Our brand sells a 1/16 electric off-road car to beginners, who drive it into kerbs and table legs. We need its steering servo: a small five-wire position drive, complete with servo saver and mounting cover. The car's receiver closes the loop. It drives the motor at 5 V either way and reads an analogue position voltage from a 3.3 V supply. When a wheel is struck or blocked, the steering must give way and come back by itself. The ground is dry and dusty.

The car is already tooled. Its flat mounting face has two holes 18.8 mm apart. From midway between them, a third lies 34 mm up and 8.3 mm right, on a post 9.3 mm high. All take 2 mm screws. A groove, 1.6 wide and 0.6 deep, crosses the face 22.9 mm up. The link's 4.5 mm ball cup sits 20.4 mm left, 34.4 mm up and 6.9 mm above the face, which is cut away there. The cup moves square to the face, and the servo's shaft points up.

The maker is a contract factory for toy and hobby drives. It has a toolroom, presses, moulding, bar turning, gear cutting, coil winding and assembly lines, with suppliers for castings, sintered parts, motors, electronics, plating and harnesses.

| Item | Target or limit |
|---|---|
| Volume | 200,000 a year |
| Price ex works | US$1.90 |
| Mass with lead | 22 g at most |
| Room, arm straight ahead | 45 across, 60 up, 22 mm above the face |
| Supply | 5 V, 3 W at most |
| Stall torque at the shaft | 0.18 N m |
| Lasting load at the ball | 4.5 N |
| Steering | 45° each way, moving the ball 19 mm in all |
| Speed, unloaded | 60° in 0.15 s |
| Saver | holds 4.5 N, gives way below 10 N, turns a full lock |
| Lead | 50 mm free, five-way 1.25 mm plug |
| Radio noise | EN 55014-1 |

---

### What the link asks of the shaft

The ball moves 9.5 mm to each side over 45°, so the arm is 9.5 / sin 45° = 13.4 mm long. With the cup 20.4 mm left of centre, the output axis lies 7 mm left of centre, 6.9 mm above the mounting face.

The lasting load needs 4.5 N × 13.4 mm = 0.06 N m. With the arm straight, stall at 0.18 N m would push the ball with 13.4 N. The saver therefore has to start moving above 0.06 N m and below 10 N × 13.4 mm = 0.134 N m.

### Four meshes, because the wheels can't grow

The price points to a stock brushed motor. An N20 can, 12 by 10 by 15 mm, stalls at 1.7 mN m and takes 0.6 A at 5 V, which is exactly 3 W.

With all axes in one plane 6.9 mm above the face, and walls of 1 mm, a wheel must stay under 11.8 mm across. Three meshes of that size, 35, 36 and 27 teeth on pinions of 7, give 99 to 1. At 90% a mesh that is 0.0017 × 99 × 0.73 = 0.12 N m, which is too little. Four meshes of 7:35, 10:36, 12:34 and 8:26 give 166 to 1 and 0.0017 × 166 × 0.656 = 0.185 N m, just over the 0.18. The free motor's 14,000 rpm becomes 507° a second, or 60° in 0.12 s.

The first three meshes are module 0.3. The last is module 0.4 and 4.4 mm wide, because it carries 0.18 N m / 5.2 mm = 35 N at stall. With a form factor near 0.39, its teeth bend at 35 / (4.4 × 0.4 × 0.39), about 50 MPa, or 57 MPa if the mesh's own friction loss is counted in. Acetal yields near 65 MPa before notch, heat and fatigue are counted, so strength under repeated stalls isn't shown and must be worked out.

### Two axles instead of a row

In a row, the four meshes put 27.45 mm between motor and output. The arm with its tip (15.9), half the motor (6) and a wall bring that to 50 mm, over the 45 allowed. So the gears are stacked, alternating between a 1.2 mm steel pin and the output's axis 7 mm away. The whole train is under 10 mm high, and motor and sensor stand side by side beneath it. The case comes to 28 by 13.8 by 30 mm.

Brass gears would be stronger. The four wheels hold nearly 0.8 cm³, so brass would add over 5 g and break the mass limit. The wheels are moulded, with unlike materials in each mesh: brass pinion, nylon first gear, acetal second, glass-filled nylon third, acetal output.

### Bearings for the price of a hole

The price leaves no room for ball bearings. The output's 5 mm neck runs in a collar of the top case with 0.06 mm of play. Its lower end is pressed on the potentiometer's 2 mm shaft, which runs in the deck with 0.03 mm. At nominal size that is closer than the sensor's own bush, so the deck takes the load at that end. The second gear runs on the same shaft, which saves an axle.

At the most the saver passes while it turns, tooth and link forces sum to about 28 N at full lock. If the collar took it all on its 1.55 mm of full bore, that would be 28 / (5 × 1.55) = 3.6 MPa.

These fits are closer than ordinary moulding holds. The bores come from ground core pins, lapped to size after the first shots.

### A saver that finds its own centre

A friction clutch on the output would also yield, but the arm would stay where the blow left it. Here a V-notch in the arm sits on a ridge of the hub, under a spring. A blow makes the arm climb, and the spring brings it back.

The flanks are at 43°. The spring has 0.7 mm wire, 5.7 mm outside, 4.75 working coils, and is compressed from 13.35 to 9.1 mm. At 4.0 N/mm that is 17 N. With greased friction, the arm yields at about 17 N × 4 mm × tan 49° = 0.08 N m, or 6 N at the ball. At full lock the link's lever shrinks to 9.5 mm, so the torque must stay under 10 N × 9.5 mm = 0.095 N m all through the turn.

That is why the spring is soft. With 0.8 mm wire, at 7.3 N/mm, I estimate 0.105 N m at most, or 11 N at full lock. That peak comes at about 1.4 mm of lift, where the softer spring gives 17 + 4.0 × 1.4 = 22.6 N instead of 27.2 N. The torque there falls to 0.105 × 22.6 / 27.2 = 0.087 N m. I take 0.09 N m as the most over the whole turn, which is 7 N with the arm straight and 9.5 N at full lock.

Two dogs of the arm stop the turn at 46°, just past a full lock. The arm has then risen 2.3 mm and the spring gives 26 N, still short of solid.

### A case that opens one way

At this volume, moulding tools pay for themselves quickly. The case is split into bottom cap, middle case and top case, all of PA6-GF30 for stiff bearing seats. The deck lies in the middle part, with the motor side open below and the gear side above. All three part along the shaft, and the lead's notch opens at a seam, so none needs a slide for it. Four 1.4 by 22 mm screws run up from the cap and cut their thread in the top case.

A stop in the top case meets the output gear at 55°, well inside the sensor's 200° track.

### Holding it on the chassis

A band across the case's back drops into the chassis groove. The PA6 cover traps the case between a foot wall and a block on its low deck. The lower lugs stop 0.2 mm short of the face, so their screws squeeze the case. The cover's face also carries a ring with a keyed socket.

### Five wires and no board

The receiver does the control, so the servo holds only motor, 5 kΩ potentiometer and a 100 nF capacitor across the brushes. Two wires feed the motor and three serve the sensor. The ribbon leaves through the end wall, where a tongue of the cap squeezes its 0.75 mm insulation to 0.6 mm. No wire crosses a moving joint. The plug's 1 A contacts cover the 0.6 A stall.

### Building and opening it

Pinion, capacitor and ready-crimped lead are fitted to motor and sensor on the bench. Both are pressed into the upturned middle case, and the cap is pushed on. Turned upright, the case takes pin, greased gears, output gear and top case, then the four screws from below. Hub, arm with ball, spring and one centre screw follow. The screw is pressed about 1 mm down on the spring, with 4 N, before it bites. The cover goes on last. The saver can be opened without opening the case.

### Check against the brief

- **Volume:** moulded, bar-turned and stock bought parts suit it; cavities and line times are still to be planned.
- **Price:** not costed, and to be priced before tooling. The stock motor, moulded gears, plain bearings and shared sensor shaft serve it.
- **Mass:** met by estimate, 19 g; to be weighed.
- **Room:** met, 39.2 across, 52.3 up and 19.0 mm above the face.
- **Supply:** 3 W at stall leaves nothing for the motor's spread, so its order must cap the current at 0.6 A.
- **Stall torque:** 0.185 N m at the shaft by calculation. That rests on 90% a mesh and leaves almost nothing in hand, so it is to be tested. The saver keeps it from the ball until its own stop at 46°.
- **Lasting load:** 4.5 N is a third of stall; motor heating is to be tested.
- **Steering and ball travel:** met, 45° each way and 19 mm.
- **Speed:** not shown. The 0.12 s leaves out gear drag and the start from rest, so 60° is to be timed.
- **Saver:** unproven. I estimate 6 to 7 N with the arm straight and 8 to 9.5 N at full lock, too near 10 N for the spring's own tolerance. Without friction it would hold only 17 N × 4 mm × tan 43° = 0.063 N m, barely over the 0.06 needed. It turns 46°. Force and return are to be tested, and the spring's force limits set from them.
- **Chassis, link and plug:** met: lower holes 18.8 mm apart, third 34 up, 8.3 right and 9.3 high; band 22.9 up; 4.5 mm ball 20.4 left, 34.4 up and 6.9 out; five ways at 1.25 mm.
- **Lead:** met, about 61 mm.
- **Radio noise:** to be tested in the car.
- **Dust:** to be tested. A lip, clamped rims and grease are meant to keep it out; there are no seals against water.

Four weak spots stay open. A blow that turns the saver past 46° goes on into the gears, and a wheel jammed at one lock stalls the motor when it steers to the other. In a closed plastic case, 3 W could then burn the winding and start a fire. I therefore release the servo only for a receiver that cuts the current when the position voltage stays short of its target. It must try again after a pause, so that the steering comes back by itself. The buyer has yet to confirm this, and to say what blows past 46° the gears must take. The delay before the cut and the pause after it are to be set by a heating test before release. At the far end of the tolerances the contact ratio may fall to about 1.0, so the lapped bores matter and each mesh needs a tolerance sum. The ball lies outside the triangle of the three chassis screws, so a pull on the link works the cover. Its flex must be calculated; if it is too great, the buyer is to be asked for a fourth screw. Wear of the plastic teeth needs a life test.

design.py (build123d, millimetres) builds the pieces and their assembly, and ends with product, the parts list, where each made piece names the folder of its shop programs. Its other words: bodies: what moves as one, the first standing still; joins: how the copies of a body hold; joints: a tree, each at 0 in the pose drawn; stops: copies that meet at the end of a range; couples: gears, screws, belts and cables; followers: pushed along until they touch; springs: their two ends; cables: drawn only; order: each copy with the way it comes from, and how far; show: about six seconds of the product at work; stands: false if it is held, hung or bolted down; mounted: what a wall, door or bench holds; part_of: the larger machine; carries: the load of its use; yearly: how many are made in a year; spec: the ratings, loads, sizes and flows of such a product; turn: leaves its place by turning; drives: what moves each axis; tools: tool points with their payload; tolerances: datums, sizes and fits that matter, by piece. Part 1 of 2:

FILE: design.py
"""Five-wire steering servo of a 1/16 off-road car, with spring saver and mounting cover.

A can motor drives the output through four spur meshes, stacked in turn on a steel pin and on the
potentiometer's shaft. There is no board: the car's receiver reads the potentiometer and drives the motor.
"""

import math

from build123d import *


# Case. Heights count from its base, x from the gear pin; the cover lies toward -y.
CASE_L, CASE_H, CORNER_R, EDGE_R = 28, 30, 0.8, 0.6
CASE_W = 13.8  # thickness
WALL, INNER_R, DRAFT, FIT, LEAD_IN = 1, 0.25, 0.6, 0.05, 0.3  # draft in degrees; FIT is a pilot's play
PUSH, PRESS = 0.02, 0.03  # interference of the case's lips, a side, and of what is pressed into a moulded bore
LEAN = math.tan(math.radians(DRAFT))
LOW_SEAM, TOP_SEAM, SEAM_BREAK = 6.4, 19.5, 0.15
BAND_H, BAND_PROUD = 1.4, 0.5
LOW_DECK, BULGE_R = 27, 3.9
END_STEP_X, END_STEP_Z, END_STEP_RUN, END_STEP_FALL = 12.1, 25.4, 0.9, 8  # the last in degrees
RECESS_X, RECESS_L, RECESS_W, RECESS_DEEP = 8.7, 5.6, 11, 0.5
DIMPLE_X, DIMPLE_D, DIMPLE_DEEP = 9, 2.1, 0.7  # a blind hole
BOSS_D, BOSS_H = 2.8, 1
COLLAR_D, COLLAR_TOP_D, COLLAR_H = 7.6, 6.6, 0.7
CEILING = CASE_H - WALL
DECK_UNDER, DECK_TOP, LIP_T, LIP_H, LIP_TAPER = 18, 19.1, 0.8, 0.8, 20  # deck, and the lip that pilots the top case
RIB_T, RIB_H, RIB_PITCH, RIB_PINCH = 1, 1.3, 4.6, 0.04  # ribs that pinch the motor's flats, a side
FORK_L, FORK_GRIP, PROP_Y, PROP_W, PROP_T = 1.6, 2, 4.2, 2, 1.2  # fork and props of the potentiometer
TAB_W, TAB_T, TAB_H, TAB_XS = 3, 1.1, 1.6, (-7, 1)  # locating tabs of the bottom cap

# Case screws, TAPPING 1.4x22
SCREW_X, SCREW_Y = CASE_L / 2 - 1.75, CASE_W / 2 - 1.75
SCREW_D, SCREW_L, SCREW_HEAD_D, SCREW_HEAD_H = 1.4, 22, 2.7, 1.15
SCREW_CLEAR, SCREW_PILOT, POST_R, TIP_ROOM = 1.5, 1.2, 1.5, 0.7
SCREWS = [(i * SCREW_X, j * SCREW_Y) for i in (-1, 1) for j in (-1, 1)]

# Gear train: module, pinion's teeth and shift, wheel's teeth and shift, wheel's width. 166 : 1 in all
# Each mesh keeps a contact ratio above 1.1 when its load has taken up all the plays.
# The bores of the gears and of their bearings come from ground core pins, lapped to size after the first shots.
STAGES = [(0.3, 7, 0.55, 35, -0.01, 0.9), (0.3, 10, 0.45, 36, -0.1, 1.2), (0.3, 12, 0.45, 34, -0.1, 2.2), (0.4, 8, 0.5, 26, 0.05, 4.4)]
PRESSURE_ANGLE, BACKLASH = 20, 0.08  # the last in modules, for each gear
PINION_TOOTH, WHEEL_TOOTH = (0.8, 1.35), (1.1, 1.1)  # addendum and dedendum, in modules
RATIOS = [s[3] / s[1] for s in STAGES]
OUTPUT_X, MOTOR_X = -7, 6.45  # the shifts fill these centre distances; the motor's can clears the drafted screw posts
WHEEL_GAP, END_PLAY, BORE_PLAY, BORE_MOUTH, GEAR_SEAT_D = 0.25, 0.05, 0.04, 0.15, 3.6
WHEEL_Z = [DECK_TOP + WHEEL_GAP + sum(s[5] + WHEEL_GAP for s in STAGES[:k]) for k in range(4)]
WHEEL_ROOM_D = 11.9  # in the top case round the output's axis, where the wheels pass the screw posts
GATES, GATE_R, GATE_WELL_D, GATE_WELL_DEEP = 3, 2.8, 1.3, 0.3  # each gear's gates are sunk, and lie outside its thrust face
PIN_D, PIN_L, PIN_Z, PIN_PRESS = 1.2, 12, 18.3, 0.012  # held tight at both ends, in blind holes of the deck and the top case
GEAR_BAND, JOURNAL_BAND, SEAT_BAND = (-0.025, 0.04), (-0.02, 0.045), (-0.04, 0.03)  # limits of those bores
NECK_BAND, CENTRE_ZONE = 0.075, 0.1  # neck and collar stray only toward more play; the zone holds each axis to the pin
PINION_Z, PINION_L, PINION_BORE = 19, 2, 0.95  # pressed on the motor shaft's knurl

# Output gear above its teeth
NECK_D, NECK_PLAY, THRUST_D, THRUST_PLAY = 5, 0.06, 6.4, 0.1
SPLINES, SPLINE_D, SPLINE_ROOT_D, SPLINE_W, SPLINE_H = 6, 4.8, 3.7, 1.1, 2
WEB_HUB_D, WEB_RIM_D, WEB_DEEP, SPOKE_W = 4.4, 7.2, 2, 1.2
STOP_W, STOP_DEEP, STOP_ANGLE = 2, 1.3, 55
STOP_Z = WHEEL_Z[3] + STAGES[3][5] - STOP_DEEP  # floor of the relief that the case's stop stands in
STEER = 45  # degrees each way that the car's controller uses, inside the stops

# Motor, size N20
MOTOR_D, MOTOR_FLATS, MOTOR_L, MOTOR_EDGE = 12, 10, 15, 0.5
MOTOR_CRIMP = (2.4, 0.6, 1.8)
MOTOR_BOSS_D, MOTOR_BOSS_H, MOTOR_SHAFT_D, BUSH_PLAY = 4, 0.7, 1, 0.04
MOTOR_TAG_X, MOTOR_TAG_W, MOTOR_TAG_H, TAG_T = 4.2, 1.4, 1.8, 0.3
MOTOR_RPM, MOTOR_STALL, MESH_EFFICIENCY = 14000, 0.0017, 0.9  # at 5 V; N m
MOTOR_BACK = DECK_UNDER - MOTOR_L
CAP_D, CAP_T, CAP_Y, CAP_LEAD_D, SOLDER_Z = 2.6, 1.4, -3.5, 0.35, MOTOR_BACK - 1.1  # suppression capacitor

# Potentiometer
POT_Z, POT_D, POT_H, POT_TONGUE_W, POT_TONGUE_X = 15, 10, 4, 6, 5.7
POT_PILOT_D, POT_PILOT_H, POT_SHAFT_D, POT_FLAT, POT_SOCKET, POT_END_ROOM = 3.5, 1.8, 2, 1.5, 3.1, 0.2
JOURNAL_BOSS_D, JOURNAL_PLAY = 5.5, 0.03  # the output's lower bearing; closer than the potentiometer's own bush, so the deck takes the load
POT_TAG_X, POT_TAG_PITCH, POT_TAG_W, POT_TAG_H = 4.8, 2, 1, 2.2

# Saver. Heights count from the underside of its hub.
HUB_Z = 30.9
SKIRT_D, SKIRT_H, SKIRT_EDGE, HUB_D, HUB_TOP_D = 9.4, 1.9, 0.4, 9, 8.4
CAM_PEAK, CAM_ANGLE, CAM_R = 7, 43, 2.5
POST_D, POST_TOP = 3.85, 14
ARM_R, ARM_TOP, ARM_DEEP, ARM_HUB_D, ARM_EDGE, ARM_BLEND = 13.4, 9.6, 4.4, 9, 0.6, 0.7
ARM_W = 5  # width
ARM_LOW, BEAM_EDGE, TIP_D, TIP_Z = 3.9, 0.4, 3.1, 2.5
CORE_W, CORE_L, CORE_DEEP = 2, 4.6, 2.8  # pocket under the beam
# The arm's sleeve reaches down into a well inside the hub's cam, and guides it close to the ball's line of force
WELL_Z, SLEEVE_GAP, SLEEVE_TIP_D, SLEEVE_D, SLEEVE_FLARE, ARM_PLAY = 2.7, 0.1, 5.5, 7.1, (4.1, 4.5), 0.08
SLEEVE_Z = WELL_Z + 2 * SLEEVE_GAP  # only the cam carries the arm
# Two curved dogs under the arm run in slots of the hub. They end the turn just past a full lock, before the spring is solid
DOG_Z, DOG_IN, DOG_OUT, DOG_W = 1.1, 2.95, 3.7, 1.8
SAVER_TURN, SAVER_LIFT = STEER + 1, 2.3
SPRING_D, SPRING_WIRE, SPRING_COILS = 5.7, 0.7, 4.75  # 4.0 N/mm, soft enough to yield below 10 N at full lock
SPRING_L, SPRING_FREE, SPRING_PLAY = 9.1, 13.35, 0.15  # seat in the arm and free length
SPRING_BAND = (-0.15, 0.05)  # limits of the coils' diameter, which keep them free between post and pocket
BALL_D, BALL_L = 4.5, 3.5  # takes a 4.5 mm ball cup
TAP_D, TAP_PITCH, TAP_PILOT, TAP_CLEAR = 2, 0.6, 1.7, 2.1  # both 2 mm tapping screws
CENTRE_SCREW_L, BALL_SCREW_L = 16, 8
FLANGE_D, FLANGE_T, CENTRE_HEAD_D, CENTRE_HEAD_H = 5.9, 0.6, 3.8, 1.9
BALL_HEAD_D, BALL_HEAD_H = 3.4, 1.5

# Cover. Outlines are right halves, (x, z). Levels count from the case's face toward the viewer
PLATE, LOW_RIB, MID_RIB, PANEL, PAD, LONG_RIB, RING = 1.1, 1.7, 2.2, 2.3, 3.1, 3.3, 5.2
BACK, TOP_LUG_BACK = 0.2 - CASE_W, -4.5  # the lower lugs stop short of the chassis, so that their screws squeeze the case
POCKET_PLAY, COVER_WALL, LUG_T = 0.15, 1.2, 1.8  # the play is at the pocket's mouth, and its draft takes it up
SKIRT_TOP, SKIRT_END, BLOCK_X = 8.2, 3, 4.3
COVER_TOP, COVER_BOTTOM, COVER_CORNER, SHOULDER_R, FOOT_R, COVER_EDGE, BROW = 29.8, -1.5, 0.4, 1.5, 0.7, 0.25, 0.6
COVER_OUTLINE = [(11.4, COVER_TOP), (11.4, 24), (12.1, 23.1), (12.1, 13.1), (14.3, 10.5), (16.3, 9.1), (16.3, 1), (15.3, 1), (15.3, COVER_BOTTOM)]
PANEL_FOOT = [(9.8, 25.3), (12.1, 23.1), (12.1, 13), (16.5, 9.1), (16.5, 0.9)]
PANEL_FACE = [(9.5, 24.7), (11.2, 23.1), (11.2, 11.3), (15.9, 8.7), (15.9, 1.3)]
PANEL_HOLLOW = [(9, 23.6), (10.1, 22.6), (10.1, 10.6), (12.8, 9.1), (12.8, 2.3), (7.6, 2.3), (6.7, 10.2)]
PAD_OUTLINE = [(4.5, 10.1), (7, 10.1), (8.9, 5), (11.9, 5), (11.9, -2), (6.6, -2), (5.5, 8.4), (4.5, 8.4)]
WELL = [(5.6, 8.5), (6.7, -2)]
LONG_RIB_X, LONG_RIB_W, LONG_RIB_TOP, LONG_RIB_FOOT, YOKE_T, YOKE_R = 4.3, 1.4, 25.3, 7.8, 1.2, 1
SHORT_RIBS, SHORT_RIB_L = [(4.3, 1.1, MID_RIB), (6.4, 0.8, LOW_RIB), (10.6, 1.1, LOW_RIB)], 5.8  # x, width, level
RING_Z, RING_D, RING_FLAT, KEYHOLE_D = 4, 10.7, 5, 5.7
KEYWAY = [(0, 1.3), (-3.7, 1.3), (-3.7, -1.6), (-3.1, -2.1), (-0.6, -2.7)]
GATE_MARK_Z, GATE_MARK_D, GATE_MARK_DEEP = 17, 1.8, 0.7  # the dimple that the mould's gate is sunk in
LUGS = [(-9.4, -2.7, BACK), (9.4, -2.7, BACK), (8.3, 31.3, TOP_LUG_BACK)]  # x, z, level; for the chassis's 2 mm screws
LUG_D, LUG_ROOT_W, LUG_HOLE, SCALLOP_R, SCALLOP_DEEP, SCALLOP_RIM = 5.5, 5.9, 2.4, 2.6, 0.7, 0.8
BASE_Z = LUG_D / 2 - LUGS[0][1]  # the case's base above the lowest lug

# Lead: a five-core ribbon with a 1.25 mm plug
WIRE_D, WIRE_PITCH, LEAD_Z = 0.75, 0.8, 7.8
LEAD_GAP = 0.6  # between tongue and notch, which squeeze the insulation by a fifth
WIRE_COLOURS = ["#743c34", "#c8642c", "#d8c4c4", "#a82c38", "#1c1c1c"]
LEAD_RUN = [(-19, 0, 10.3, -10), (-24.5, 0, 11.7, -20), (-29, 0, 12.2, -17), (-35.4, 0.3, 13.9, 0), (-42, 0.9, 16.1, 24),
            (-46, 1.3, 16.4, 30), (-50, 1.7, 16, 27), (-56.3, 2.4, 13.7, 0), (-60.3, 3, 10.5, -20), (-64, 3.6, 5.3, -28)]  # x, y, z, twist
PLUG_AT, PLUG_DIP, PLUG_YAW, PLUG_ROLL = (-68, 3.4, 1.2), 33, 12, 23
PLUG_PITCH, PLUG_L, PLUG_W, PLUG_T, PLUG_KEY_L, PLUG_KEY_W, PLUG_KEY_H = 1.25, 4.2, 6.8, 2, 2.3, 6, 0.9
PLUG_FLANGE_W, PLUG_FLANGE_L, WINDOW_L, WINDOW_W, PLUG_PIN = 7.6, 0.6, 0.6, 0.5, 0.45
CONTACT_W, CONTACT_T, CONTACT_L, CONTACT_X, CRIMP_L = 0.85, 1.3, 3.3, 0.2, 1.2

STANDING = (Align.CENTER, Align.CENTER, Align.MIN)
HANGING = (Align.CENTER, Align.CENTER, Align.MAX)
LYING = (Align.MIN, Align.CENTER, Align.CENTER)
UP, DOWN, FRONT = (0, 0, 1), (0, 0, -1), (0, -1, 0)


def level(z):
    return Plane.XY.offset(z)


def cover_level(depth):
    return Plane.XZ.offset(CASE_W / 2 + depth)


def both_sides(half):
    return [*half, *((-x, z) for x, z in reversed(half))]


def polar(r, angle):
    return r * math.cos(angle), r * math.sin(angle)


def outline(points, plane, radius=0):
    with BuildSketch(plane) as sketch:
        Polygon(*points, align=None)
        if radius:
            fillet(sketch.vertices(), radius)
    return sketch.sketch


def drafted(sketch, amount, angle=DRAFT, axis=UP):
    """An extrusion along the axis that narrows away from its sketch."""
    way = Vector(axis) * math.copysign(1, amount)
    with BuildPart() as prisms:
        for profile in sketch.faces():
            with BuildPart() as prism:
                extrude(profile, amount=abs(amount), dir=way)
                walls = [face for face in prism.faces() if abs(face.normal_at().dot(way)) < 0.01]
                draft(walls, Plane(profile.center(), z_dir=way), angle)
    return prisms.part


def case_outline(z):
    with BuildSketch(level(z)) as sketch:
        RectangleRounded(CASE_L, CASE_W, CORNER_R)
    return sketch.sketch


def bore(d, z0, z1, mouth=LEAD_IN):
    """A round hole from z0 to z1, with a lead-in of that size at z0."""
    way = math.copysign(1, z1 - z0)
    with BuildPart() as hole:
        revolve(outline([(0, z0), (d / 2 + mouth, z0), (d / 2, z0 + way * mouth), (d / 2, z1), (0, z1)], Plane.XZ), Axis.Z)
    return hole.part


# ---------------------------------------------------------------- case

def corner_blocks(z, r):
    """The four corners of the case, out to a radius r round each screw."""
    with BuildSketch(level(z)) as sketch:
        with GridLocations(CASE_L, CASE_W, 2, 2):
            RectangleRounded(CASE_L - 2 * (SCREW_X - r), CASE_W - 2 * (SCREW_Y - r), r)
    return sketch.sketch


def room(z, inset=0):
    """The inside of the case between its screw posts."""
    with BuildSketch(level(z)) as sketch:
        Rectangle(CASE_L - 2 * (WALL + inset), CASE_W - 2 * (WALL + inset))
        add(corner_blocks(0, POST_R + inset), mode=Mode.SUBTRACT)
        fillet([v for v in sketch.vertices() if abs(v.X) > SCREW_X + 0.1 or abs(v.Y) > SCREW_Y + 0.1], INNER_R + FIT)
    return sketch.sketch


def hollow(z0, z1):
    """The room from a part's open rim at z0 to its floor at z1, drafted and with round inside corners."""
    with BuildPart() as space:
        add(drafted(room(z0), z1 - z0))
        fillet(space.edges().filter_by_position(Axis.Z, z1 - 0.01, z1 + 0.01), INNER_R - FIT)
    return space.part


def low_end(z, inset):
    """What the low deck leaves free beside the gear tower."""
    with BuildSketch(level(z)) as sketch:
        with Locations((-inset, 0)):
            Rectangle(CASE_L, 2 * CASE_W, align=(Align.MIN, Align.CENTER))
        Circle(BULGE_R - inset, mode=Mode.SUBTRACT)
        fillet([v for v in sketch.vertices() if abs(v.Y) < BULGE_R + 0.1], INNER_R)
    return sketch.sketch


def wheel_room():
    """What the second and the output wheel need in the top case; it scallops two screw posts and the side walls."""
    with BuildPart() as space:
        with Locations((OUTPUT_X, 0, TOP_SEAM)):
            Cone(WHEEL_ROOM_D / 2, WHEEL_ROOM_D / 2 - (CEILING - TOP_SEAM) * LEAN, CEILING - TOP_SEAM, align=STANDING)
        fillet(space.edges().group_by(Axis.Z)[-1], INNER_R - FIT)
    return space.part


def make_top_case():
    fall = (CASE_L - END_STEP_X - END_STEP_RUN) * math.tan(math.radians(END_STEP_FALL))
    step = [(END_STEP_X, CASE_H), (END_STEP_X, LOW_DECK), (END_STEP_X + END_STEP_RUN, END_STEP_Z), (CASE_L, END_STEP_Z - fall), (CASE_L, CASE_H)]
    with BuildPart() as case:
        add(drafted(case_outline(TOP_SEAM), CASE_H - TOP_SEAM))
        add(drafted(low_end(CASE_H, 0), LOW_DECK - CASE_H), mode=Mode.SUBTRACT)
        fillet(case.edges().group_by(Axis.Z)[-1], EDGE_R)
        fillet([e for e in case.edges().filter_by_position(Axis.Z, LOW_DECK - 0.01, LOW_DECK + 0.01) if e.center().X > BULGE_R + 1], EDGE_R)
        extrude(outline(step, Plane.XZ), amount=CASE_W, both=True, mode=Mode.SUBTRACT)
        # The band runs across the back and fades out along both ends, so that the cover lies flat.
        band = both_sides([(CASE_L / 2 + BAND_PROUD, CASE_W / 2 + BAND_PROUD), (CASE_L / 2 - FIT, FIT - CASE_W / 2)])
        extrude(outline(band, level(TOP_SEAM), CORNER_R), amount=BAND_H, dir=UP)
        with Locations((OUTPUT_X, 0, CASE_H)):
            Cone(COLLAR_D / 2, COLLAR_TOP_D / 2, COLLAR_H, align=STANDING)
        with Locations((0, 0, CASE_H)):
            Cylinder(BOSS_D / 2, BOSS_H, align=STANDING)
        fillet(case.edges().group_by(Axis.Z)[-1], INNER_R)
        with BuildPart(mode=Mode.SUBTRACT):  # gear room, whose roof follows the outside
            add(hollow(TOP_SEAM, CEILING))
            add(wheel_room())
            add(drafted(low_end(CEILING, WALL), LOW_DECK - WALL - CEILING), mode=Mode.SUBTRACT)
            start, under_recess, under_step = RECESS_X - RECESS_L / 2, LOW_DECK - RECESS_DEEP - WALL, END_STEP_Z - WALL
            roof = [(start - WALL, LOW_DECK), (start, under_recess), (END_STEP_X - END_STEP_RUN, under_recess), (END_STEP_X, under_step), (CASE_L, under_step - fall), (CASE_L, LOW_DECK)]
            extrude(outline(roof, Plane.XZ), amount=CASE_W, both=True, mode=Mode.SUBTRACT)
            with Locations((DIMPLE_X, 0, under_recess)):
                Cylinder(DIMPLE_D / 2 + WALL, DIMPLE_DEEP, align=HANGING, mode=Mode.SUBTRACT)
        with BuildSketch(level(CEILING)):  # end stop of the output gear, tied to the end wall
            with Locations((WALL / 2 - CASE_L / 2, 0)):
                Rectangle(OUTPUT_X - THRUST_D / 2 - WHEEL_GAP + CASE_L / 2 - WALL / 2, STOP_W, align=(Align.MIN, Align.CENTER))
        extrude(amount=STOP_Z + WHEEL_GAP - CEILING)
        with BuildSketch(level(LOW_DECK)):
            with Locations((RECESS_X, 0)):
                RectangleRounded(RECESS_L, RECESS_W, INNER_R)
        extrude(amount=-RECESS_DEEP, mode=Mode.SUBTRACT)
        with Locations((DIMPLE_X, 0, LOW_DECK - RECESS_DEEP)):
            Cylinder(DIMPLE_D / 2, DIMPLE_DEEP, align=HANGING, mode=Mode.SUBTRACT)
        with Locations((OUTPUT_X, 0)):
            add(bore(NECK_D + NECK_PLAY, CEILING, CASE_H + COLLAR_H, BORE_MOUTH), mode=Mode.SUBTRACT)
        add(bore(PIN_D - PIN_PRESS, CEILING, PIN_Z + PIN_L + END_PLAY, BORE_MOUTH), mode=Mode.SUBTRACT)
        with Locations(*SCREWS):
            add(bore(SCREW_PILOT, TOP_SEAM, SCREW_HEAD_H + SCREW_L + TIP_ROOM, 0.2), mode=Mode.SUBTRACT)
    return case.part


def make_middle_case():
    seat_x, half, lip_top = OUTPUT_X + POT_TONGUE_X + FIT, (TOP_SEAM - LOW_SEAM) / 2, TOP_SEAM + LIP_H
    wheel_r = CASE_W / 2 - WALL  # room for the first wheel
    with BuildPart() as passage:  # for a case screw, drafted from both ends
        mouth = SCREW_CLEAR / 2 + half * LEAN
        revolve(outline([(0, -half), (mouth, -half), (SCREW_CLEAR / 2, 0), (mouth, half), (0, half)], Plane.XZ), Axis.Z)
    with BuildPart() as case:
        add(drafted(case_outline(LOW_SEAM), TOP_SEAM - LOW_SEAM))
        chamfer(case.edges().group_by(Axis.Z)[-1], SEAM_BREAK)
        # The lip is a push fit in the top case, and is left out where the first wheel passes
        extrude(room(TOP_SEAM, -PUSH), amount=LIP_H - LEAD_IN)
        add(drafted(room(lip_top - LEAD_IN, -PUSH), LEAD_IN, LIP_TAPER))
        with BuildPart(mode=Mode.SUBTRACT):
            extrude(room(DECK_TOP, LIP_T), amount=lip_top - DECK_TOP)
            with Locations((0, 0, DECK_TOP)):
                Cylinder(wheel_r - FIT, lip_top - DECK_TOP, align=STANDING)
            with Locations((0, 0, TOP_SEAM)):
                Box(wheel_r, CASE_W, LIP_H, align=STANDING)
        with Locations((0, 0, DECK_TOP)):  # seat of the first gear
            Cylinder(GEAR_SEAT_D / 2, WHEEL_Z[0] - END_PLAY - DECK_TOP, align=STANDING)
        with BuildSketch(level(DECK_TOP)):  # seat of the second gear, open toward the first wheel
            with Locations((OUTPUT_X, 0)):
                Circle(GEAR_SEAT_D / 2)
                with Locations((POT_SHAFT_D / 4, 0)):
                    Rectangle(GEAR_SEAT_D, GEAR_SEAT_D, align=(Align.MIN, Align.CENTER), mode=Mode.SUBTRACT)
        extrude(amount=WHEEL_Z[1] - END_PLAY - DECK_TOP)
        add(hollow(LOW_SEAM, DECK_UNDER), mode=Mode.SUBTRACT)
        with BuildSketch(level(DECK_UNDER), mode=Mode.PRIVATE) as ribs:  # they pinch the motor's flats
            with Locations((MOTOR_X, 0)), GridLocations(RIB_PITCH, MOTOR_FLATS - 2 * RIB_PINCH + RIB_H, 2, 2):
                Rectangle(RIB_T, RIB_H)
        add(drafted(ribs.sketch, LOW_SEAM - DECK_UNDER))
        with BuildSketch(level(DECK_UNDER), mode=Mode.PRIVATE) as fork:  # cross rib under the pin, which keys the potentiometer
            with Locations((seat_x, 0)):
                Rectangle(MOTOR_X - MOTOR_D / 2 - 2 * FIT - seat_x, CASE_W - WALL, align=(Align.MIN, Align.CENTER))
                with GridLocations(0, POT_TONGUE_W - 2 * (DECK_UNDER - POT_Z) * LEAN + RIB_T, 1, 2):
                    Rectangle(FORK_L, RIB_T, align=(Align.MAX, Align.CENTER))
        add(drafted(fork.sketch, POT_Z - FORK_GRIP - DECK_UNDER))
        with BuildSketch(level(DECK_UNDER), mode=Mode.PRIVATE) as journal:  # its boss and ribs are the potentiometer's seat
            with Locations((OUTPUT_X, 0)):
                Circle(JOURNAL_BOSS_D / 2)
                Rectangle(LIP_T, CASE_W - WALL)
        add(drafted(journal.sketch, POT_Z - DECK_UNDER))
        with Locations((MOTOR_X, 0)):
            add(bore(MOTOR_BOSS_D - PRESS, DECK_UNDER, DECK_TOP, BORE_MOUTH), mode=Mode.SUBTRACT)
        with Locations((OUTPUT_X, 0)):
            add(bore(POT_PILOT_D - PRESS, POT_Z, POT_Z + POT_PILOT_H + FIT), mode=Mode.SUBTRACT)
            add(bore(POT_SHAFT_D + JOURNAL_PLAY, POT_Z + POT_PILOT_H + FIT, WHEEL_Z[1], BORE_MOUTH), mode=Mode.SUBTRACT)
        add(bore(PIN_D - PIN_PRESS, WHEEL_Z[0] - END_PLAY, PIN_Z, BORE_MOUTH), mode=Mode.SUBTRACT)
        with Locations(*((x, y, LOW_SEAM + half) for x, y in SCREWS)):
            add(passage.part, mode=Mode.SUBTRACT)
        with Locations((-CASE_L / 2, 0, LOW_SEAM)):  # notch for the lead
            Box(4 * WALL, 5 * WIRE_PITCH + 6 * FIT, LEAD_Z + LEAD_GAP / 2 - LOW_SEAM, align=STANDING, mode=Mode.SUBTRACT)
    return case.part


def tab(x, side):
    """A rib up the bottom cap's wall, whose end is a push fit in the middle case."""
    outer, top = CASE_W / 2 - WALL + PUSH, LOW_SEAM + TAB_H
    section = [(outer + WALL / 2, WALL), (outer + WALL / 2, LOW_SEAM), (outer, LOW_SEAM), (outer - (TAB_H - LEAD_IN) * LEAN, top - LEAD_IN),
               (outer - BORE_MOUTH, top), (outer - TAB_T + top * LEAN, top), (outer - TAB_T, WALL)]
    width = both_sides([(TAB_W / 2, top), (TAB_W / 2 + top * LEAN, 0)])
    with BuildPart() as rib:
        extrude(outline([(side * y, z) for y, z in section], Plane.YZ.offset(x)), amount=TAB_W, both=True)
        extrude(outline([(x + u, z) for u, z in width], Plane.XZ), amount=CASE_W, both=True, mode=Mode.INTERSECT)
    return rib.part


def make_bottom_cap():
    with BuildPart() as cap:
        add(drafted(case_outline(LOW_SEAM), -LOW_SEAM))
        extrude(corner_blocks(0, POST_R), amount=SCREW_HEAD_H, mode=Mode.SUBTRACT)  # the screw heads lie sunk in the corners
        fillet(cap.edges().group_by(Axis.Z)[0], EDGE_R)
        ledges = cap.edges().filter_by_position(Axis.Z, SCREW_HEAD_H - 0.01, SCREW_HEAD_H + 0.01)
        fillet([e for e in ledges if abs(e.center().X) > SCREW_X + WALL and abs(e.center().Y) > SCREW_Y + WALL], LEAD_IN)
        with BuildPart(mode=Mode.SUBTRACT):  # inside
            add(hollow(LOW_SEAM, WALL))
            extrude(corner_blocks(WALL, POST_R + 0.8 * WALL), amount=SCREW_HEAD_H, mode=Mode.SUBTRACT)
        add([tab(x, side) for x in TAB_XS for side in (-1, 1)])
        with BuildSketch(level(WALL), mode=Mode.PRIVATE) as props:  # they hold the potentiometer on its seat
            with Locations((OUTPUT_X, 0)), GridLocations(0, 2 * PROP_Y, 1, 2):
                Rectangle(PROP_T, PROP_W)
        add(drafted(props.sketch, POT_Z - POT_H - WALL))
        with Locations((WALL / 2 - CASE_L / 2, 0, LOW_SEAM)):  # tongue that grips the lead
            Box(WALL, 5 * WIRE_PITCH + 2 * FIT, LEAD_Z - LEAD_GAP / 2 - LOW_SEAM, align=STANDING)
        with BuildSketch(level(WALL)):  # ring that holds the motor against the deck
            with Locations((MOTOR_X, 0)):
                Circle(MOTOR_BOSS_D / 2)
                Circle(MOTOR_BOSS_D / 2 - WALL, mode=Mode.SUBTRACT)
        extrude(amount=MOTOR_BACK - MOTOR_BOSS_H - WALL)
        with Locations(*SCREWS):
            add(bore(SCREW_CLEAR, SCREW_HEAD_H, LOW_SEAM, BORE_MOUTH), mode=Mode.SUBTRACT)
    return cap.part


# ---------------------------------------------------------------- gears

def gear_outline(module, teeth, shift, addendum, dedendum, phase):
    """Involute teeth with round roots. Phase 0 puts a tooth on +x, 0.5 a gap."""
    alpha = math.radians(PRESSURE_ANGLE)
    pitch_r = module * teeth / 2
    base_r, tip_r, root_r = pitch_r * math.cos(alpha), pitch_r + module * (shift + addendum), pitch_r + module * (shift - dedendum)
    foot_r = root_r + 0.25 * module
    start_r = max(base_r, foot_r)

    def half_angle(r):
        roll = math.acos(min(base_r / r, 1))
        return (math.pi / 2 + 2 * shift * math.tan(alpha) - BACKLASH) / teeth + math.tan(alpha) - alpha - math.tan(roll) + roll

    flank = (start_r, (start_r + tip_r) / 2, tip_r)
    step = 2 * math.pi / teeth
    edges = []
    for k in range(teeth):
        middle = (k + phase) * step
        for side in (-1, 1):
            edges.append(Edge.make_three_point_arc(*(polar(r, middle + side * half_angle(r)) for r in flank)))
            if start_r > foot_r:
                edges.append(Edge.make_line(*(polar(r, middle + side * half_angle(r)) for r in (foot_r, start_r))))
        edges.append(Edge.make_three_point_arc(*(polar(tip_r, middle + side * half_angle(tip_r)) for side in (-1, 0, 1))))
        foot = half_angle(foot_r)
        edges.append(Edge.make_three_point_arc(polar(foot_r, middle + foot), polar(root_r, middle + step / 2), polar(foot_r, middle + step - foot)))
    return Face(Wire.combine(edges)[0])


def pinion_outline(stage):
    module, teeth, shift = STAGES[stage][:3]
    return gear_outline(module, teeth, shift, *PINION_TOOTH, teeth % 2 / 2)


def wheel_outline(stage):
    module, _, _, teeth, shift, _ = STAGES[stage]
    return gear_outline(module, teeth, shift, *WHEEL_TOOTH, 0.5)


def compound_gear(stage, top, axle_d):
    """The wheel of one stage under the pinion of the next."""
    height = top - WHEEL_Z[stage]
    with BuildPart() as gear:
        extrude(wheel_outline(stage), amount=STAGES[stage][5], dir=UP)
        extrude(pinion_outline(stage + 1), amount=height, dir=UP)
        add(bore(axle_d + BORE_PLAY, 0, height, BORE_MOUTH), mode=Mode.SUBTRACT)
        with PolarLocations(GATE_R, GATES):
            Cylinder(GATE_WELL_D / 2, GATE_WELL_DEEP, align=STANDING, mode=Mode.SUBTRACT)
    return gear.part


def make_first_gear():
    return compound_gear(0, WHEEL_Z[2] - END_PLAY, PIN_D)


def make_second_gear():
    return compound_gear(1, WHEEL_Z[3] - END_PLAY, POT_SHAFT_D)


def make_third_gear():
    return compound_gear(2, CEILING - THRUST_PLAY, PIN_D)


def flatted(z, d, across, play=0):
    """A shaft's section with a flat toward +x, or the hole that takes it."""
    with BuildSketch(level(z)) as sketch:
        Circle((d + play) / 2)
        with Locations((across - d / 2 + play / 2, 0)):
            Rectangle(d, 2 * d, align=(Align.MIN, Align.CENTER), mode=Mode.SUBTRACT)
    return sketch.sketch


def make_pinion():
    with BuildPart() as pinion:
        extrude(pinion_outline(0), amount=PINION_L, dir=UP)
        add(bore(PINION_BORE, 0, PINION_L, 2 * FIT), mode=Mode.SUBTRACT)
    return pinion.part


def spline(z):
    """The straight-sided spline that keys the saver's hub on the output, without play."""
    with BuildSketch(level(z)) as sketch:
        Circle(SPLINE_ROOT_D / 2)
        with PolarLocations(SPLINE_ROOT_D / 2, SPLINES):
            Rectangle(SPLINE_ROOT_D / 2, SPLINE_W)
        Circle(SPLINE_D / 2, mode=Mode.INTERSECT)
    return sketch.sketch


def make_output_gear():
    width, thrust, shoulder = STAGES[3][5], CEILING - THRUST_PLAY - WHEEL_Z[3], HUB_Z - WHEEL_Z[3]
    with BuildPart() as gear:
        extrude(wheel_outline(3), amount=width, dir=UP)
        with BuildSketch(level(STOP_Z - WHEEL_Z[3])):  # relief in the half that never meshes; its two ends meet the case's stop
            ends = [180 - STOP_ANGLE, 180 + STOP_ANGLE]
            Polygon((0, 0), *(polar(CASE_W, math.radians(end)) for end in ends), align=None)
            for end in ends:
                Rectangle(CASE_W, STOP_W, rotation=end, align=(Align.MIN, Align.CENTER))
        extrude(amount=STOP_DEEP, mode=Mode.SUBTRACT)
        Cylinder(THRUST_D / 2, thrust, align=STANDING)
        Cylinder(NECK_D / 2, shoulder, align=STANDING)
        extrude(spline(shoulder), amount=SPLINE_H)
        chamfer([e for e in gear.edges().group_by(Axis.Z)[-1].filter_by(GeomType.CIRCLE) if e.radius > SPLINE_ROOT_D / 2 + FIT], LEAD_IN)
        with BuildSketch() as web:
            Circle(WEB_RIM_D / 2)
            Circle(WEB_HUB_D / 2, mode=Mode.SUBTRACT)
        extrude(amount=GATE_WELL_DEEP, mode=Mode.SUBTRACT)
        with BuildSketch():  # pockets between three spokes, which carry the gates
            add(web.sketch)
            with PolarLocations(GATE_R, GATES):
                Rectangle(GATE_R, SPOKE_W, mode=Mode.SUBTRACT)
        extrude(amount=WEB_DEEP, mode=Mode.SUBTRACT)
        extrude(flatted(0, POT_SHAFT_D, POT_FLAT, -PRESS), amount=POT_SOCKET, mode=Mode.SUBTRACT)
        add(drafted(flatted(0, POT_SHAFT_D, POT_FLAT, LEAD_IN), LEAD_IN, 30), mode=Mode.SUBTRACT)
        add(bore(TAP_PILOT, shoulder + SPLINE_H, shoulder + POST_TOP - CENTRE_SCREW_L - TIP_ROOM), mode=Mode.SUBTRACT)
    return gear.part


# ---------------------------------------------------------------- saver

def cam():
    """All that lies under the V: one rounded ridge across the hub, which gives a peak on each side."""
    slope = math.radians(CAM_ANGLE)
    x, z = CAM_R * math.sin(slope), CAM_PEAK - CAM_R * (1 - math.cos(slope))
    foot = x + z / math.tan(slope)
    with BuildPart() as ridge:
        with BuildSketch(Plane.XZ):
            with BuildLine():
                ThreePointArc((-x, z), (0, CAM_PEAK), (x, z))
                Polyline((x, z), (foot, 0), (-foot, 0), (-x, z))
            make_face()
        extrude(amount=SKIRT_D, both=True)
    return ridge.part


def sleeve(gap):
    """The arm's sleeve, or with a gap all round the well in the hub that takes it."""
    foot, low, high = (z - 2 * gap for z in (SLEEVE_Z, *SLEEVE_FLARE))
    tip_r, r = SLEEVE_TIP_D / 2 + gap, SLEEVE_D / 2 + gap
    side = [(0, foot), (tip_r, foot), (tip_r + (low - foot) * LEAN, low), (r, high), (r + (ARM_TOP - high) * LEAN, ARM_TOP), (0, ARM_TOP)]
    with BuildPart() as boss:
        revolve(outline(side, Plane.XZ), Axis.Z)
    return boss.part


def post(play):
    """The hub's post, or with play the arm's bore, which has the same draft."""
    with BuildPart() as pillar:
        with Locations((0, 0, WELL_Z)):
            Cone((POST_D + play) / 2, (POST_D + play) / 2 - (POST_TOP - WELL_Z) * LEAN, POST_TOP - WELL_Z, align=STANDING)
    return pillar.part


def dog_slots():
    """What the arm's two dogs sweep between their stops."""
    with BuildSketch() as swept:
        for middle in (0, 180):
            ends = [middle - SAVER_TURN, middle + SAVER_TURN]
            Polygon((0, 0), *(polar(SKIRT_D, math.radians(end)) for end in ends), align=None)
            for end in ends:
                Rectangle(SKIRT_D, DOG_W, rotation=end, align=(Align.MIN, Align.CENTER))
    floor, inner, outer = DOG_Z - 2 * SLEEVE_GAP, DOG_IN - SLEEVE_GAP, DOG_OUT + SLEEVE_GAP
    side = [(inner, floor), (outer, floor), (outer + (CAM_PEAK - floor) * LEAN, CAM_PEAK), (SLEEVE_TIP_D / 2, CAM_PEAK), (SLEEVE_TIP_D / 2, WELL_Z), (inner, WELL_Z)]
    with BuildPart() as slots:
        revolve(outline(side, Plane.XZ), Axis.Z)
        extrude(swept.sketch, amount=CAM_PEAK, mode=Mode.INTERSECT)
    return slots.part


def make_saver_hub():
    with BuildPart() as hub:
        side = [(0, 0), (SKIRT_D / 2, 0), (SKIRT_D / 2, SKIRT_H), (HUB_D / 2, SKIRT_H + SKIRT_EDGE), (HUB_TOP_D / 2, CAM_PEAK + SKIRT_EDGE), (0, CAM_PEAK + SKIRT_EDGE)]
        revolve(outline(side, Plane.XZ), Axis.Z)
        fillet(hub.edges().filter_by(GeomType.CIRCLE).group_by(Axis.Z)[0], SKIRT_EDGE)
        add(cam(), mode=Mode.INTERSECT)
        add(sleeve(SLEEVE_GAP), mode=Mode.SUBTRACT)
        add(dog_slots(), mode=Mode.SUBTRACT)
        add(post(0))
        chamfer(hub.edges().group_by(Axis.Z)[-1], BORE_MOUTH)
        extrude(spline(0), amount=SPLINE_H, mode=Mode.SUBTRACT)  # the screw clamps the socket's floor on the spline's end
        add(bore(SPLINE_ROOT_D, 0, SPLINE_H), mode=Mode.SUBTRACT)
        Cylinder(TAP_CLEAR / 2, POST_TOP, align=STANDING, mode=Mode.SUBTRACT)
    return hub.part


def blended_boss(side):
    """A round boss under the beam, from its side's points (r, z) upward, with a blend into the beam."""
    r, under = side[-1][0], ARM_TOP - ARM_DEEP
    with BuildPart() as boss:
        with BuildSketch(Plane.XZ):
            with BuildLine():
                Polyline((r + ARM_BLEND, under), (0, under), (0, side[0][1]), *side, (r, under - ARM_BLEND))
                RadiusArc((r, under - ARM_BLEND), (r + ARM_BLEND, under), ARM_BLEND)
            make_face()
        revolve(axis=Axis.Z)
    return boss.part


def make_arm():
    under, root = ARM_TOP - ARM_DEEP, SLEEVE_TIP_D / 2 - LEAD_IN
    dog = [(DOG_IN + FIT, DOG_Z), (DOG_OUT - FIT, DOG_Z), (DOG_OUT, under), (root, under), (root, SLEEVE_Z), (DOG_IN, SLEEVE_Z)]
    with BuildPart() as arm:
        with BuildSketch(level(ARM_TOP), mode=Mode.PRIVATE) as plan:
            Circle(ARM_HUB_D / 2)
            SlotCenterPoint((-ARM_R / 2, 0), (-ARM_R, 0), ARM_W)
            fillet(plan.vertices().filter_by_position(Axis.X, -ARM_HUB_D / 2, -1), ARM_BLEND)
        add(drafted(plan.sketch, TIP_Z - ARM_TOP))
        fillet(arm.edges().group_by(Axis.Z)[-1], ARM_EDGE)
        with BuildPart(mode=Mode.SUBTRACT):  # free room under the beam
            Box(4 * ARM_R, 2 * ARM_HUB_D, under, align=STANDING)
            add(blended_boss([(ARM_HUB_D / 2 + FIT, ARM_LOW)]), mode=Mode.SUBTRACT)
            with Locations((-ARM_R, 0)):
                add(blended_boss([(TIP_D / 2, TIP_Z), (ARM_W / 2 + FIT, ARM_LOW)]), mode=Mode.SUBTRACT)
        with BuildPart(mode=Mode.SUBTRACT):
            add(cam())
            Cylinder(ARM_HUB_D / 2 + LEAD_IN, ARM_TOP, align=STANDING, mode=Mode.INTERSECT)
        fillet(arm.edges().filter_by(Axis.X).filter_by_position(Axis.Z, under - 0.01, under + 0.01), BEAM_EDGE)
        add(sleeve(0))
        with BuildPart():  # the two dogs
            revolve(outline(dog, Plane.XZ), Axis.Z)
            Box(ARM_HUB_D, DOG_W, ARM_TOP, align=STANDING, mode=Mode.INTERSECT)
        add(post(ARM_PLAY), mode=Mode.SUBTRACT)
        chamfer(arm.edges().filter_by(GeomType.CIRCLE).filter_by_position(Axis.Z, WELL_Z, ARM_LOW - LEAD_IN).sort_by(SortBy.RADIUS)[0], BORE_MOUTH)
        add(bore(SPRING_D + SPRING_PLAY, ARM_TOP, POST_TOP - SPRING_L), mode=Mode.SUBTRACT)  # spring seat
        with BuildSketch(level(under)):
            with Locations(((ARM_W - ARM_HUB_D) / 4 - ARM_R / 2, 0)):
                SlotOverall(CORE_L, CORE_W)
        extrude(amount=CORE_DEEP, taper=2, mode=Mode.SUBTRACT)
        with Locations((-ARM_R, 0)):
            add(bore(TAP_PILOT, TIP_Z, TIP_Z - BALL_L + BALL_SCREW_L + TIP_ROOM, BORE_MOUTH), mode=Mode.SUBTRACT)
    return arm.part


def make_spring():
    with BuildPart() as spring:
        Cylinder(SPRING_D / 2, SPRING_L, align=STANDING)
        Hole(SPRING_D / 2 - SPRING_WIRE)
    return spring.part


def make_ball():
    with BuildPart() as ball:
        Sphere(BALL_D / 2)
        Box(2 * BALL_D, 2 * BALL_D, BALL_L, mode=Mode.INTERSECT)
        Hole(TAP_CLEAR / 2)
    return ball.part


# ---------------------------------------------------------------- cover

def cover_prism(to):
    """The cover's outline, drafted from its back up to a level."""
    with BuildSketch() as plan:
        Polygon(*both_sides(COVER_OUTLINE), align=None)
        shoulders = [v for v in plan.vertices() if abs(v.X) > CASE_L / 2 and v.Y > SKIRT_TOP]
        steps = [v for v in plan.vertices() if (abs(round(v.X, 1)), round(v.Y, 1)) == COVER_OUTLINE[-2]]
        feet = [v for v in plan.vertices() if v.Y < SKIRT_END and v not in steps]
        corners = [v for v in plan.vertices() if v not in [*shoulders, *steps, *feet]]
        fillet(shoulders, SHOULDER_R)
        fillet(feet, FOOT_R)
        fillet(steps, COVER_EDGE)
        fillet(corners, COVER_CORNER)
    return drafted(cover_level(BACK) * plan.sketch, to - BACK, axis=FRONT)


def raised(sketch, top, taper=3):
    """A rib, pad or boss that rises from inside the cover's plate to a level, with its edge rounded."""
    with BuildPart() as pad:
        add(drafted(cover_level(PLATE - COVER_EDGE) * sketch, top - PLATE + COVER_EDGE, taper, FRONT))
        fillet(pad.edges().group_by(Axis.Y)[0], COVER_EDGE)
    return pad.part


def lug_edge(z):
    """The cover's edge that a lug stands on, and the way from it into the cover."""
    return (COVER_BOTTOM, 1) if z < 0 else (COVER_TOP, -1)


def scallop_centre(x, z):
    edge, inward = lug_edge(z)
    return x, edge + inward * (SCALLOP_DEEP - SCALLOP_R)


def scallops():
    """Room for the heads of the three chassis screws."""
    with BuildPart() as rooms:
        for x, z, back in LUGS:
            deep = RING - back - LUG_T
            with Locations(cover_level(back + LUG_T)), Locations(scallop_centre(x, z)):
                Cone(SCALLOP_R, SCALLOP_R + deep * LEAN, deep, align=STANDING)
    return rooms.part


def cover_face():
    """All that stands on the cover's plate: the bevelled panel, two pads, the ribs and the ring."""
    with BuildSketch() as yoke:  # the two long ribs, joined above the ring
        with Locations((0, LONG_RIB_FOOT)):
            Rectangle(2 * LONG_RIB_X + LONG_RIB_W, LONG_RIB_TOP - LONG_RIB_FOOT, align=(Align.CENTER, Align.MIN))
        with Locations((0, LONG_RIB_FOOT + YOKE_T)):
            RectangleRounded(2 * LONG_RIB_X - LONG_RIB_W, COVER_TOP, YOKE_R, align=(Align.CENTER, Align.MIN), mode=Mode.SUBTRACT)
    with BuildSketch() as ring:
        with Locations((0, RING_Z)):
            Circle(RING_D / 2)
        with Locations((0, RING_Z - RING_FLAT)):
            Rectangle(RING_D, RING_D, align=(Align.CENTER, Align.MAX), mode=Mode.SUBTRACT)
    with BuildSketch() as rim:  # round the upper scallop
        with Locations(scallop_centre(*LUGS[2][:2])):
            Circle(SCALLOP_R + SCALLOP_RIM)
    with BuildPart() as face:
        loft([outline(both_sides(PANEL_FOOT), cover_level(PLATE), COVER_CORNER), outline(both_sides(PANEL_FACE), cover_level(PANEL), COVER_CORNER)], ruled=True)
        extrude(outline(both_sides(WELL), cover_level(PLATE)), amount=RING, dir=FRONT, mode=Mode.SUBTRACT)
        for side in (-1, 1):
            add(raised(outline([(side * x, z) for x, z in PAD_OUTLINE], Plane.XY, 2 * COVER_EDGE), PAD))
            for x, width, top in SHORT_RIBS:
                with BuildSketch(mode=Mode.PRIVATE) as rib:
                    with Locations((side * x, COVER_TOP)):
                        Rectangle(width, SHORT_RIB_L, align=(Align.CENTER, Align.MAX))
                add(raised(rib.sketch, top))
        add(raised(yoke.sketch, LONG_RIB, 1.5))
        add(raised(ring.sketch, RING, 1))
        add(raised(rim.sketch, LOW_RIB - FIT))
        add(cover_prism(RING + 1), mode=Mode.INTERSECT)
    return face.part

def make_cover():
    x, low, high = CASE_L / 2 + POCKET_PLAY, -POCKET_PLAY, LOW_DECK + POCKET_PLAY
    pocket = [(-x, low), (x, low), (x, SKIRT_TOP), (CASE_L, SKIRT_TOP), (CASE_L, high), (BLOCK_X, high), (BLOCK_X, 2 * CASE_H), (-CASE_L, 2 * CASE_H), (-CASE_L, SKIRT_TOP), (-x, SKIRT_TOP)]
    # Side views, (level, z)
    behind = [(0, SKIRT_TOP), (BACK, SKIRT_END), (BACK, 2 * CASE_H), (TOP_LUG_BACK, 2 * CASE_H), (TOP_LUG_BACK, LOW_DECK - 1), (0, LOW_DECK - 1)]
    brow = [(PLATE - BROW, COVER_TOP), (PANEL, COVER_TOP - BROW), (PANEL, CASE_H + 1), (PLATE - BROW, CASE_H + 1)]
    with BuildPart() as cover:
        add(cover_prism(PLATE))
        add(cover_face())
        # The servo lies between the foot wall, two skirts that fall away under the lead, and a block on its low deck
        add(drafted(outline(pocket, cover_level(BACK)), -BACK, axis=FRONT), mode=Mode.SUBTRACT)
        for view in (behind, brow):
            extrude(outline([(-CASE_W / 2 - depth, z) for depth, z in view], Plane.YZ), amount=CASE_L, both=True, mode=Mode.SUBTRACT)
        with BuildPart(mode=Mode.SUBTRACT) as coring:
            add(drafted(outline(both_sides(PANEL_HOLLOW), cover_level(0), 2 * COVER_CORNER), PANEL - COVER_WALL, 3, FRONT))
            with Locations(cover_level(PANEL - COVER_WALL)), Locations((0, GATE_MARK_Z)):
                Cylinder(GATE_MARK_D / 2 + COVER_WALL, GATE_MARK_DEEP, align=HANGING, mode=Mode.SUBTRACT)
            fillet(coring.edges().group_by(Axis.Y)[0], COVER_CORNER)
        add(scallops(), mode=Mode.SUBTRACT)
        for x, z, back in LUGS:
            edge, inward = lug_edge(z)
            root = edge + inward * (SCALLOP_DEEP + FIT)
            with BuildSketch(cover_level(back)):
                with Locations((x, z)):
                    Circle(LUG_D / 2)
                Polygon(*[(x - LUG_D / 2, z), (x + LUG_D / 2, z), (x + LUG_ROOT_W / 2, root), (x - LUG_ROOT_W / 2, root)][::inward], align=None)
                with Locations((0, LOW_DECK / 2)):
                    Rectangle(CASE_L, LOW_DECK + WALL, mode=Mode.SUBTRACT)
            extrude(amount=LUG_T)
            with Locations(cover_level(back)), Locations((x, z)):
                Cylinder(LUG_HOLE / 2, LUG_T, align=STANDING, mode=Mode.SUBTRACT)
        with BuildSketch(cover_level(RING), mode=Mode.PRIVATE) as keyhole:  # keyed socket in the ring
            with Locations((0, RING_Z)):
                Circle(KEYHOLE_D / 2)
                Polygon(*KEYWAY, align=None)
        add(drafted(keyhole.sketch, -RING, 1, FRONT), mode=Mode.SUBTRACT)
        with BuildSketch(cover_level(PANEL)):
            with Locations((0, GATE_MARK_Z)):
                Circle(GATE_MARK_D / 2)
        extrude(amount=-GATE_MARK_DEEP, mode=Mode.SUBTRACT)
        with Locations(cover_level(PANEL - GATE_MARK_DEEP)), Locations((0, GATE_MARK_Z)):  # what is left of the gate
            Cone(GATE_MARK_D / 4, GATE_MARK_D / 8, GATE_MARK_DEEP / 2, align=STANDING)
    return cover.part


# ---------------------------------------------------------------- bought parts

def tapping_screw(d, length, head_d, head_h, flange_d=0, flange_t=0, blunt=True):
    """Pan head with a cross recess; the origin lies under the head."""
    tip_r, tip_l = (0.36 * d, 0.3 * d) if blunt else (0.1 * d, 0.8 * d)
    with BuildPart() as screw:
        Cylinder(head_d / 2, head_h, align=STANDING)
        fillet(screw.edges().group_by(Axis.Z)[-1], 0.55 * head_h)
        if flange_d:
            revolve(outline([(0, 0), (flange_d / 2, 0), (flange_d / 2, 0.7 * flange_t), (head_d / 2 - 0.1, 1.2 * flange_t), (0, 1.2 * flange_t)], Plane.XZ), Axis.Z)
        revolve(outline([(0, 0), (d / 2, 0), (d / 2, tip_l - length), (tip_r, -length), (0, -length)], Plane.XZ), Axis.Z)
        wing = [(-0.28 * head_d, head_h), (-0.08 * head_d, 0.4 * head_h), (0.08 * head_d, 0.4 * head_h), (0.28 * head_d, head_h)]
        for plane in (Plane.XZ, Plane.YZ):
            extrude(outline(wing, plane), amount=0.06 * head_d, both=True, mode=Mode.SUBTRACT)
    return screw.part


def make_case_screw():
    return tapping_screw(SCREW_D, SCREW_L, SCREW_HEAD_D, SCREW_HEAD_H, blunt=False)


def make_centre_screw():
    return tapping_screw(TAP_D, CENTRE_SCREW_L, CENTRE_HEAD_D, CENTRE_HEAD_H, FLANGE_D, FLANGE_T)


def make_ball_screw():
    return tapping_screw(TAP_D, BALL_SCREW_L, BALL_HEAD_D, BALL_HEAD_H)


def make_gear_pin():
    with BuildPart() as pin:
        Cylinder(PIN_D / 2, PIN_L, align=STANDING)
        chamfer(pin.edges().filter_by(GeomType.CIRCLE), PIN_D / 10)
    return pin.part


def make_motor():
    """The can with its end cap and solder tags; the front face lies on z = 0."""
    with BuildPart() as motor:
        with BuildSketch():
            Circle(MOTOR_D / 2)
            Rectangle(2 * MOTOR_D, MOTOR_FLATS, mode=Mode.INTERSECT)
        extrude(amount=-MOTOR_L)
        fillet(motor.edges().group_by(Axis.Z)[-1], MOTOR_EDGE)
        with Locations((0, 0, -MOTOR_L)), GridLocations(0, MOTOR_FLATS, 1, 2):  # where the can is crimped on the cap
            Box(*MOTOR_CRIMP, align=STANDING, mode=Mode.SUBTRACT)
        with Locations((0, 0, -MOTOR_L / 2)):
            Cylinder(MOTOR_BOSS_D / 2, MOTOR_L + 2 * MOTOR_BOSS_H)
        with Locations((0, 0, -MOTOR_L)), GridLocations(2 * MOTOR_TAG_X, 0, 2, 1):
            Box(TAG_T, MOTOR_TAG_W, MOTOR_TAG_H, align=HANGING)
        with Locations((0, 0, -MOTOR_L)):
            Cylinder((MOTOR_SHAFT_D + BUSH_PLAY) / 2, 2 * MOTOR_L, align=STANDING, mode=Mode.SUBTRACT)
    return motor.part


def make_motor_shaft():
    with BuildPart() as shaft:
        with Locations((0, 0, PINION_Z + PINION_L - DECK_UNDER)):
            Cylinder(MOTOR_SHAFT_D / 2, PINION_Z + PINION_L - MOTOR_BACK - FIT, align=HANGING)
        chamfer(shaft.edges().group_by(Axis.Z)[-1], MOTOR_SHAFT_D / 10)
    return shaft.part


def make_capacitor():
    """A ceramic disc with its leads bent to the motor's tags; the origin lies on the motor's axis."""
    reach = MOTOR_TAG_X - TAG_T / 2 - CAP_LEAD_D / 2
    with BuildPart() as capacitor:
        with Locations((0, CAP_Y)):
            Cylinder(CAP_D / 2, CAP_T)
        fillet(capacitor.edges().filter_by(GeomType.CIRCLE), 0.5)
        with BuildLine() as leads:
            FilletPolyline((-reach, 0.5), (-reach, -1.6), (-1.5, CAP_Y), (1.5, CAP_Y), (reach, -1.6), (reach, 0.5), radius=0.8)
        with BuildSketch(Plane(leads.line @ 0, z_dir=leads.line % 0)):
            Circle(CAP_LEAD_D / 2)
        sweep(path=leads.line)
    return capacitor.part


def make_potentiometer():
    """The body with its pilot and three tags; the face that lies on its seat is z = 0."""
    with BuildPart() as pot:
        with BuildSketch():
            Circle(POT_D / 2)
            Rectangle(POT_TONGUE_X, POT_TONGUE_W, align=(Align.MIN, Align.CENTER))
        extrude(amount=-POT_H)
        chamfer(pot.edges().group_by(Axis.Z)[-1], LEAD_IN)
        Cylinder(POT_PILOT_D / 2, POT_PILOT_H, align=STANDING)
        chamfer(pot.edges().group_by(Axis.Z)[-1], BORE_MOUTH)
        with Locations((POT_TAG_X, 0, -POT_H)), GridLocations(0, POT_TAG_PITCH, 1, 3):
            Box(TAG_T, POT_TAG_W, POT_TAG_H, align=HANGING)
        with Locations((0, 0, WALL - POT_H)):
            Cylinder((POT_SHAFT_D + BUSH_PLAY) / 2, POT_H + POT_PILOT_H, align=STANDING, mode=Mode.SUBTRACT)
    return pot.part


def make_potentiometer_shaft():
    flat_z = WHEEL_Z[3] - END_PLAY - POT_Z
    with BuildPart() as shaft:
        with Locations((0, 0, flat_z)):
            Cylinder(POT_SHAFT_D / 2, flat_z + POT_H - WALL, align=HANGING)
        extrude(flatted(flat_z, POT_SHAFT_D, POT_FLAT), amount=END_PLAY + POT_SOCKET - POT_END_ROOM)
        chamfer(shaft.edges().group_by(Axis.Z)[-1], BORE_MOUTH)
    return shaft.part


def make_plug():
    """Five-way crimp housing of 1.25 mm pitch; the wires enter at x = 0, and the ramp on top is its key."""
    ramp = [(0, 0), (PLUG_KEY_L, 0), (PLUG_KEY_L, PLUG_T / 2 + BORE_MOUTH), (0, PLUG_T / 2 + PLUG_KEY_H)]
    with BuildPart() as plug:
        Box(PLUG_L, PLUG_W, PLUG_T, align=LYING)
        chamfer(plug.edges().group_by(Axis.X)[-1], LEAD_IN)
        Box(PLUG_FLANGE_L, PLUG_FLANGE_W, PLUG_T, align=LYING)
        extrude(outline(ramp, Plane.XZ), amount=PLUG_KEY_W / 2, both=True)
        with GridLocations(0, PLUG_PITCH, 1, 5):
            Box(CONTACT_X + CONTACT_L, CONTACT_W, CONTACT_T, align=LYING, mode=Mode.SUBTRACT)
            Box(PLUG_L, PLUG_PIN, PLUG_PIN, align=LYING, mode=Mode.SUBTRACT)  # for the socket's pins
            with Locations((PLUG_KEY_L, 0, PLUG_T / 2)):  # latch windows
                Box(WINDOW_L, WINDOW_W, PLUG_T, align=LYING, mode=Mode.SUBTRACT)
    return plug.part


def make_contact():
    with BuildPart() as contact:
        with Locations((CONTACT_X, 0, 0)):
            Box(CONTACT_L, CONTACT_W, CONTACT_T, align=LYING)
            Box(CRIMP_L, WIRE_D, WIRE_D, align=LYING, mode=Mode.SUBTRACT)  # crimp barrel
        with Locations((PLUG_KEY_L, 0, 0)):  # socket for the pin
            Box(CONTACT_L, PLUG_PIN, PLUG_PIN, align=LYING, mode=Mode.SUBTRACT)
        with Locations((PLUG_KEY_L, 0, CONTACT_T / 2)):  # lance
            Box(WINDOW_L - FIT, WINDOW_W - FIT, PLUG_PIN, align=LYING)
    return contact.part


# ---------------------------------------------------------------- places and wires

def at(x, y, z):
    """A point given from the case's base, in the product's frame."""
    return [x, y, z + BASE_Z]


PLUG_PLACE = Location(at(*PLUG_AT)) * Rot(0, -PLUG_DIP, 0) * Rot(0, 0, 180 + PLUG_YAW) * Rot(-PLUG_ROLL, 0, 0)


def wire(k):
    """Core k of the ribbon, from its contact in the plug, through the notch in the case, to its solder tag."""
    across = (k - 2) * WIRE_PITCH
    in_plug = [(PLUG_PLACE * Pos(x, (2 - k) * PLUG_PITCH, 0)).position for x in (CONTACT_X + CRIMP_L, -LEAD_IN)]
    run = [Vector(point[:3]) for point in LEAD_RUN]
    outside = []
    for i, (*_, twist) in enumerate(LEAD_RUN):
        heading = (run[max(i - 1, 0)] - run[min(i + 1, len(run) - 1)]).normalized()
        up, angle = Vector(-heading.Z, 0, heading.X), math.radians(twist)
        outside.append(Vector(at(*(run[i] + Vector(0, across * math.cos(angle), 0) - up * across * math.sin(angle)))))
    notch = [Vector(at(x, across, LEAD_Z)) for x in (-CASE_L / 2 - 0.1, -CASE_L / 2 + WALL + 0.3)]
    along = (1, 0, 0)
    if k < 3:  # up to the potentiometer's tags
        inside = [(at(OUTPUT_X + POT_TAG_X - TAG_T / 2, (k - 1) * POT_TAG_PITCH, POT_Z - POT_H - POT_TAG_H + WIRE_D / 2), along)]
    elif k == 3:  # down between the props to the motor's near tag
        inside = [(at(-3, 1.5 * across, SOLDER_Z), along), (at(MOTOR_X - MOTOR_TAG_X - TAG_T / 2, 0, SOLDER_Z), along)]
    else:  # likewise, and round the motor's rear boss to its far tag
        inside = [(at(-3, 1.5 * across, SOLDER_Z), along), (at(MOTOR_X + 0.8, 3.9, SOLDER_Z), along), (at(MOTOR_X + MOTOR_TAG_X, MOTOR_TAG_W / 2, SOLDER_Z), (0, -1, 0))]
    points = [*in_plug, *outside[::-1], *notch]
    ways = [points[1] - points[0]] * 2 + [b - a for a, b in zip(points[1:], points[3:-1])] + [Vector(along)] * 2
    return [["frame", list(p), list(w.normalized())] for p, w in zip(points, ways)] + [["frame", p, list(w)] for p, w in inside]
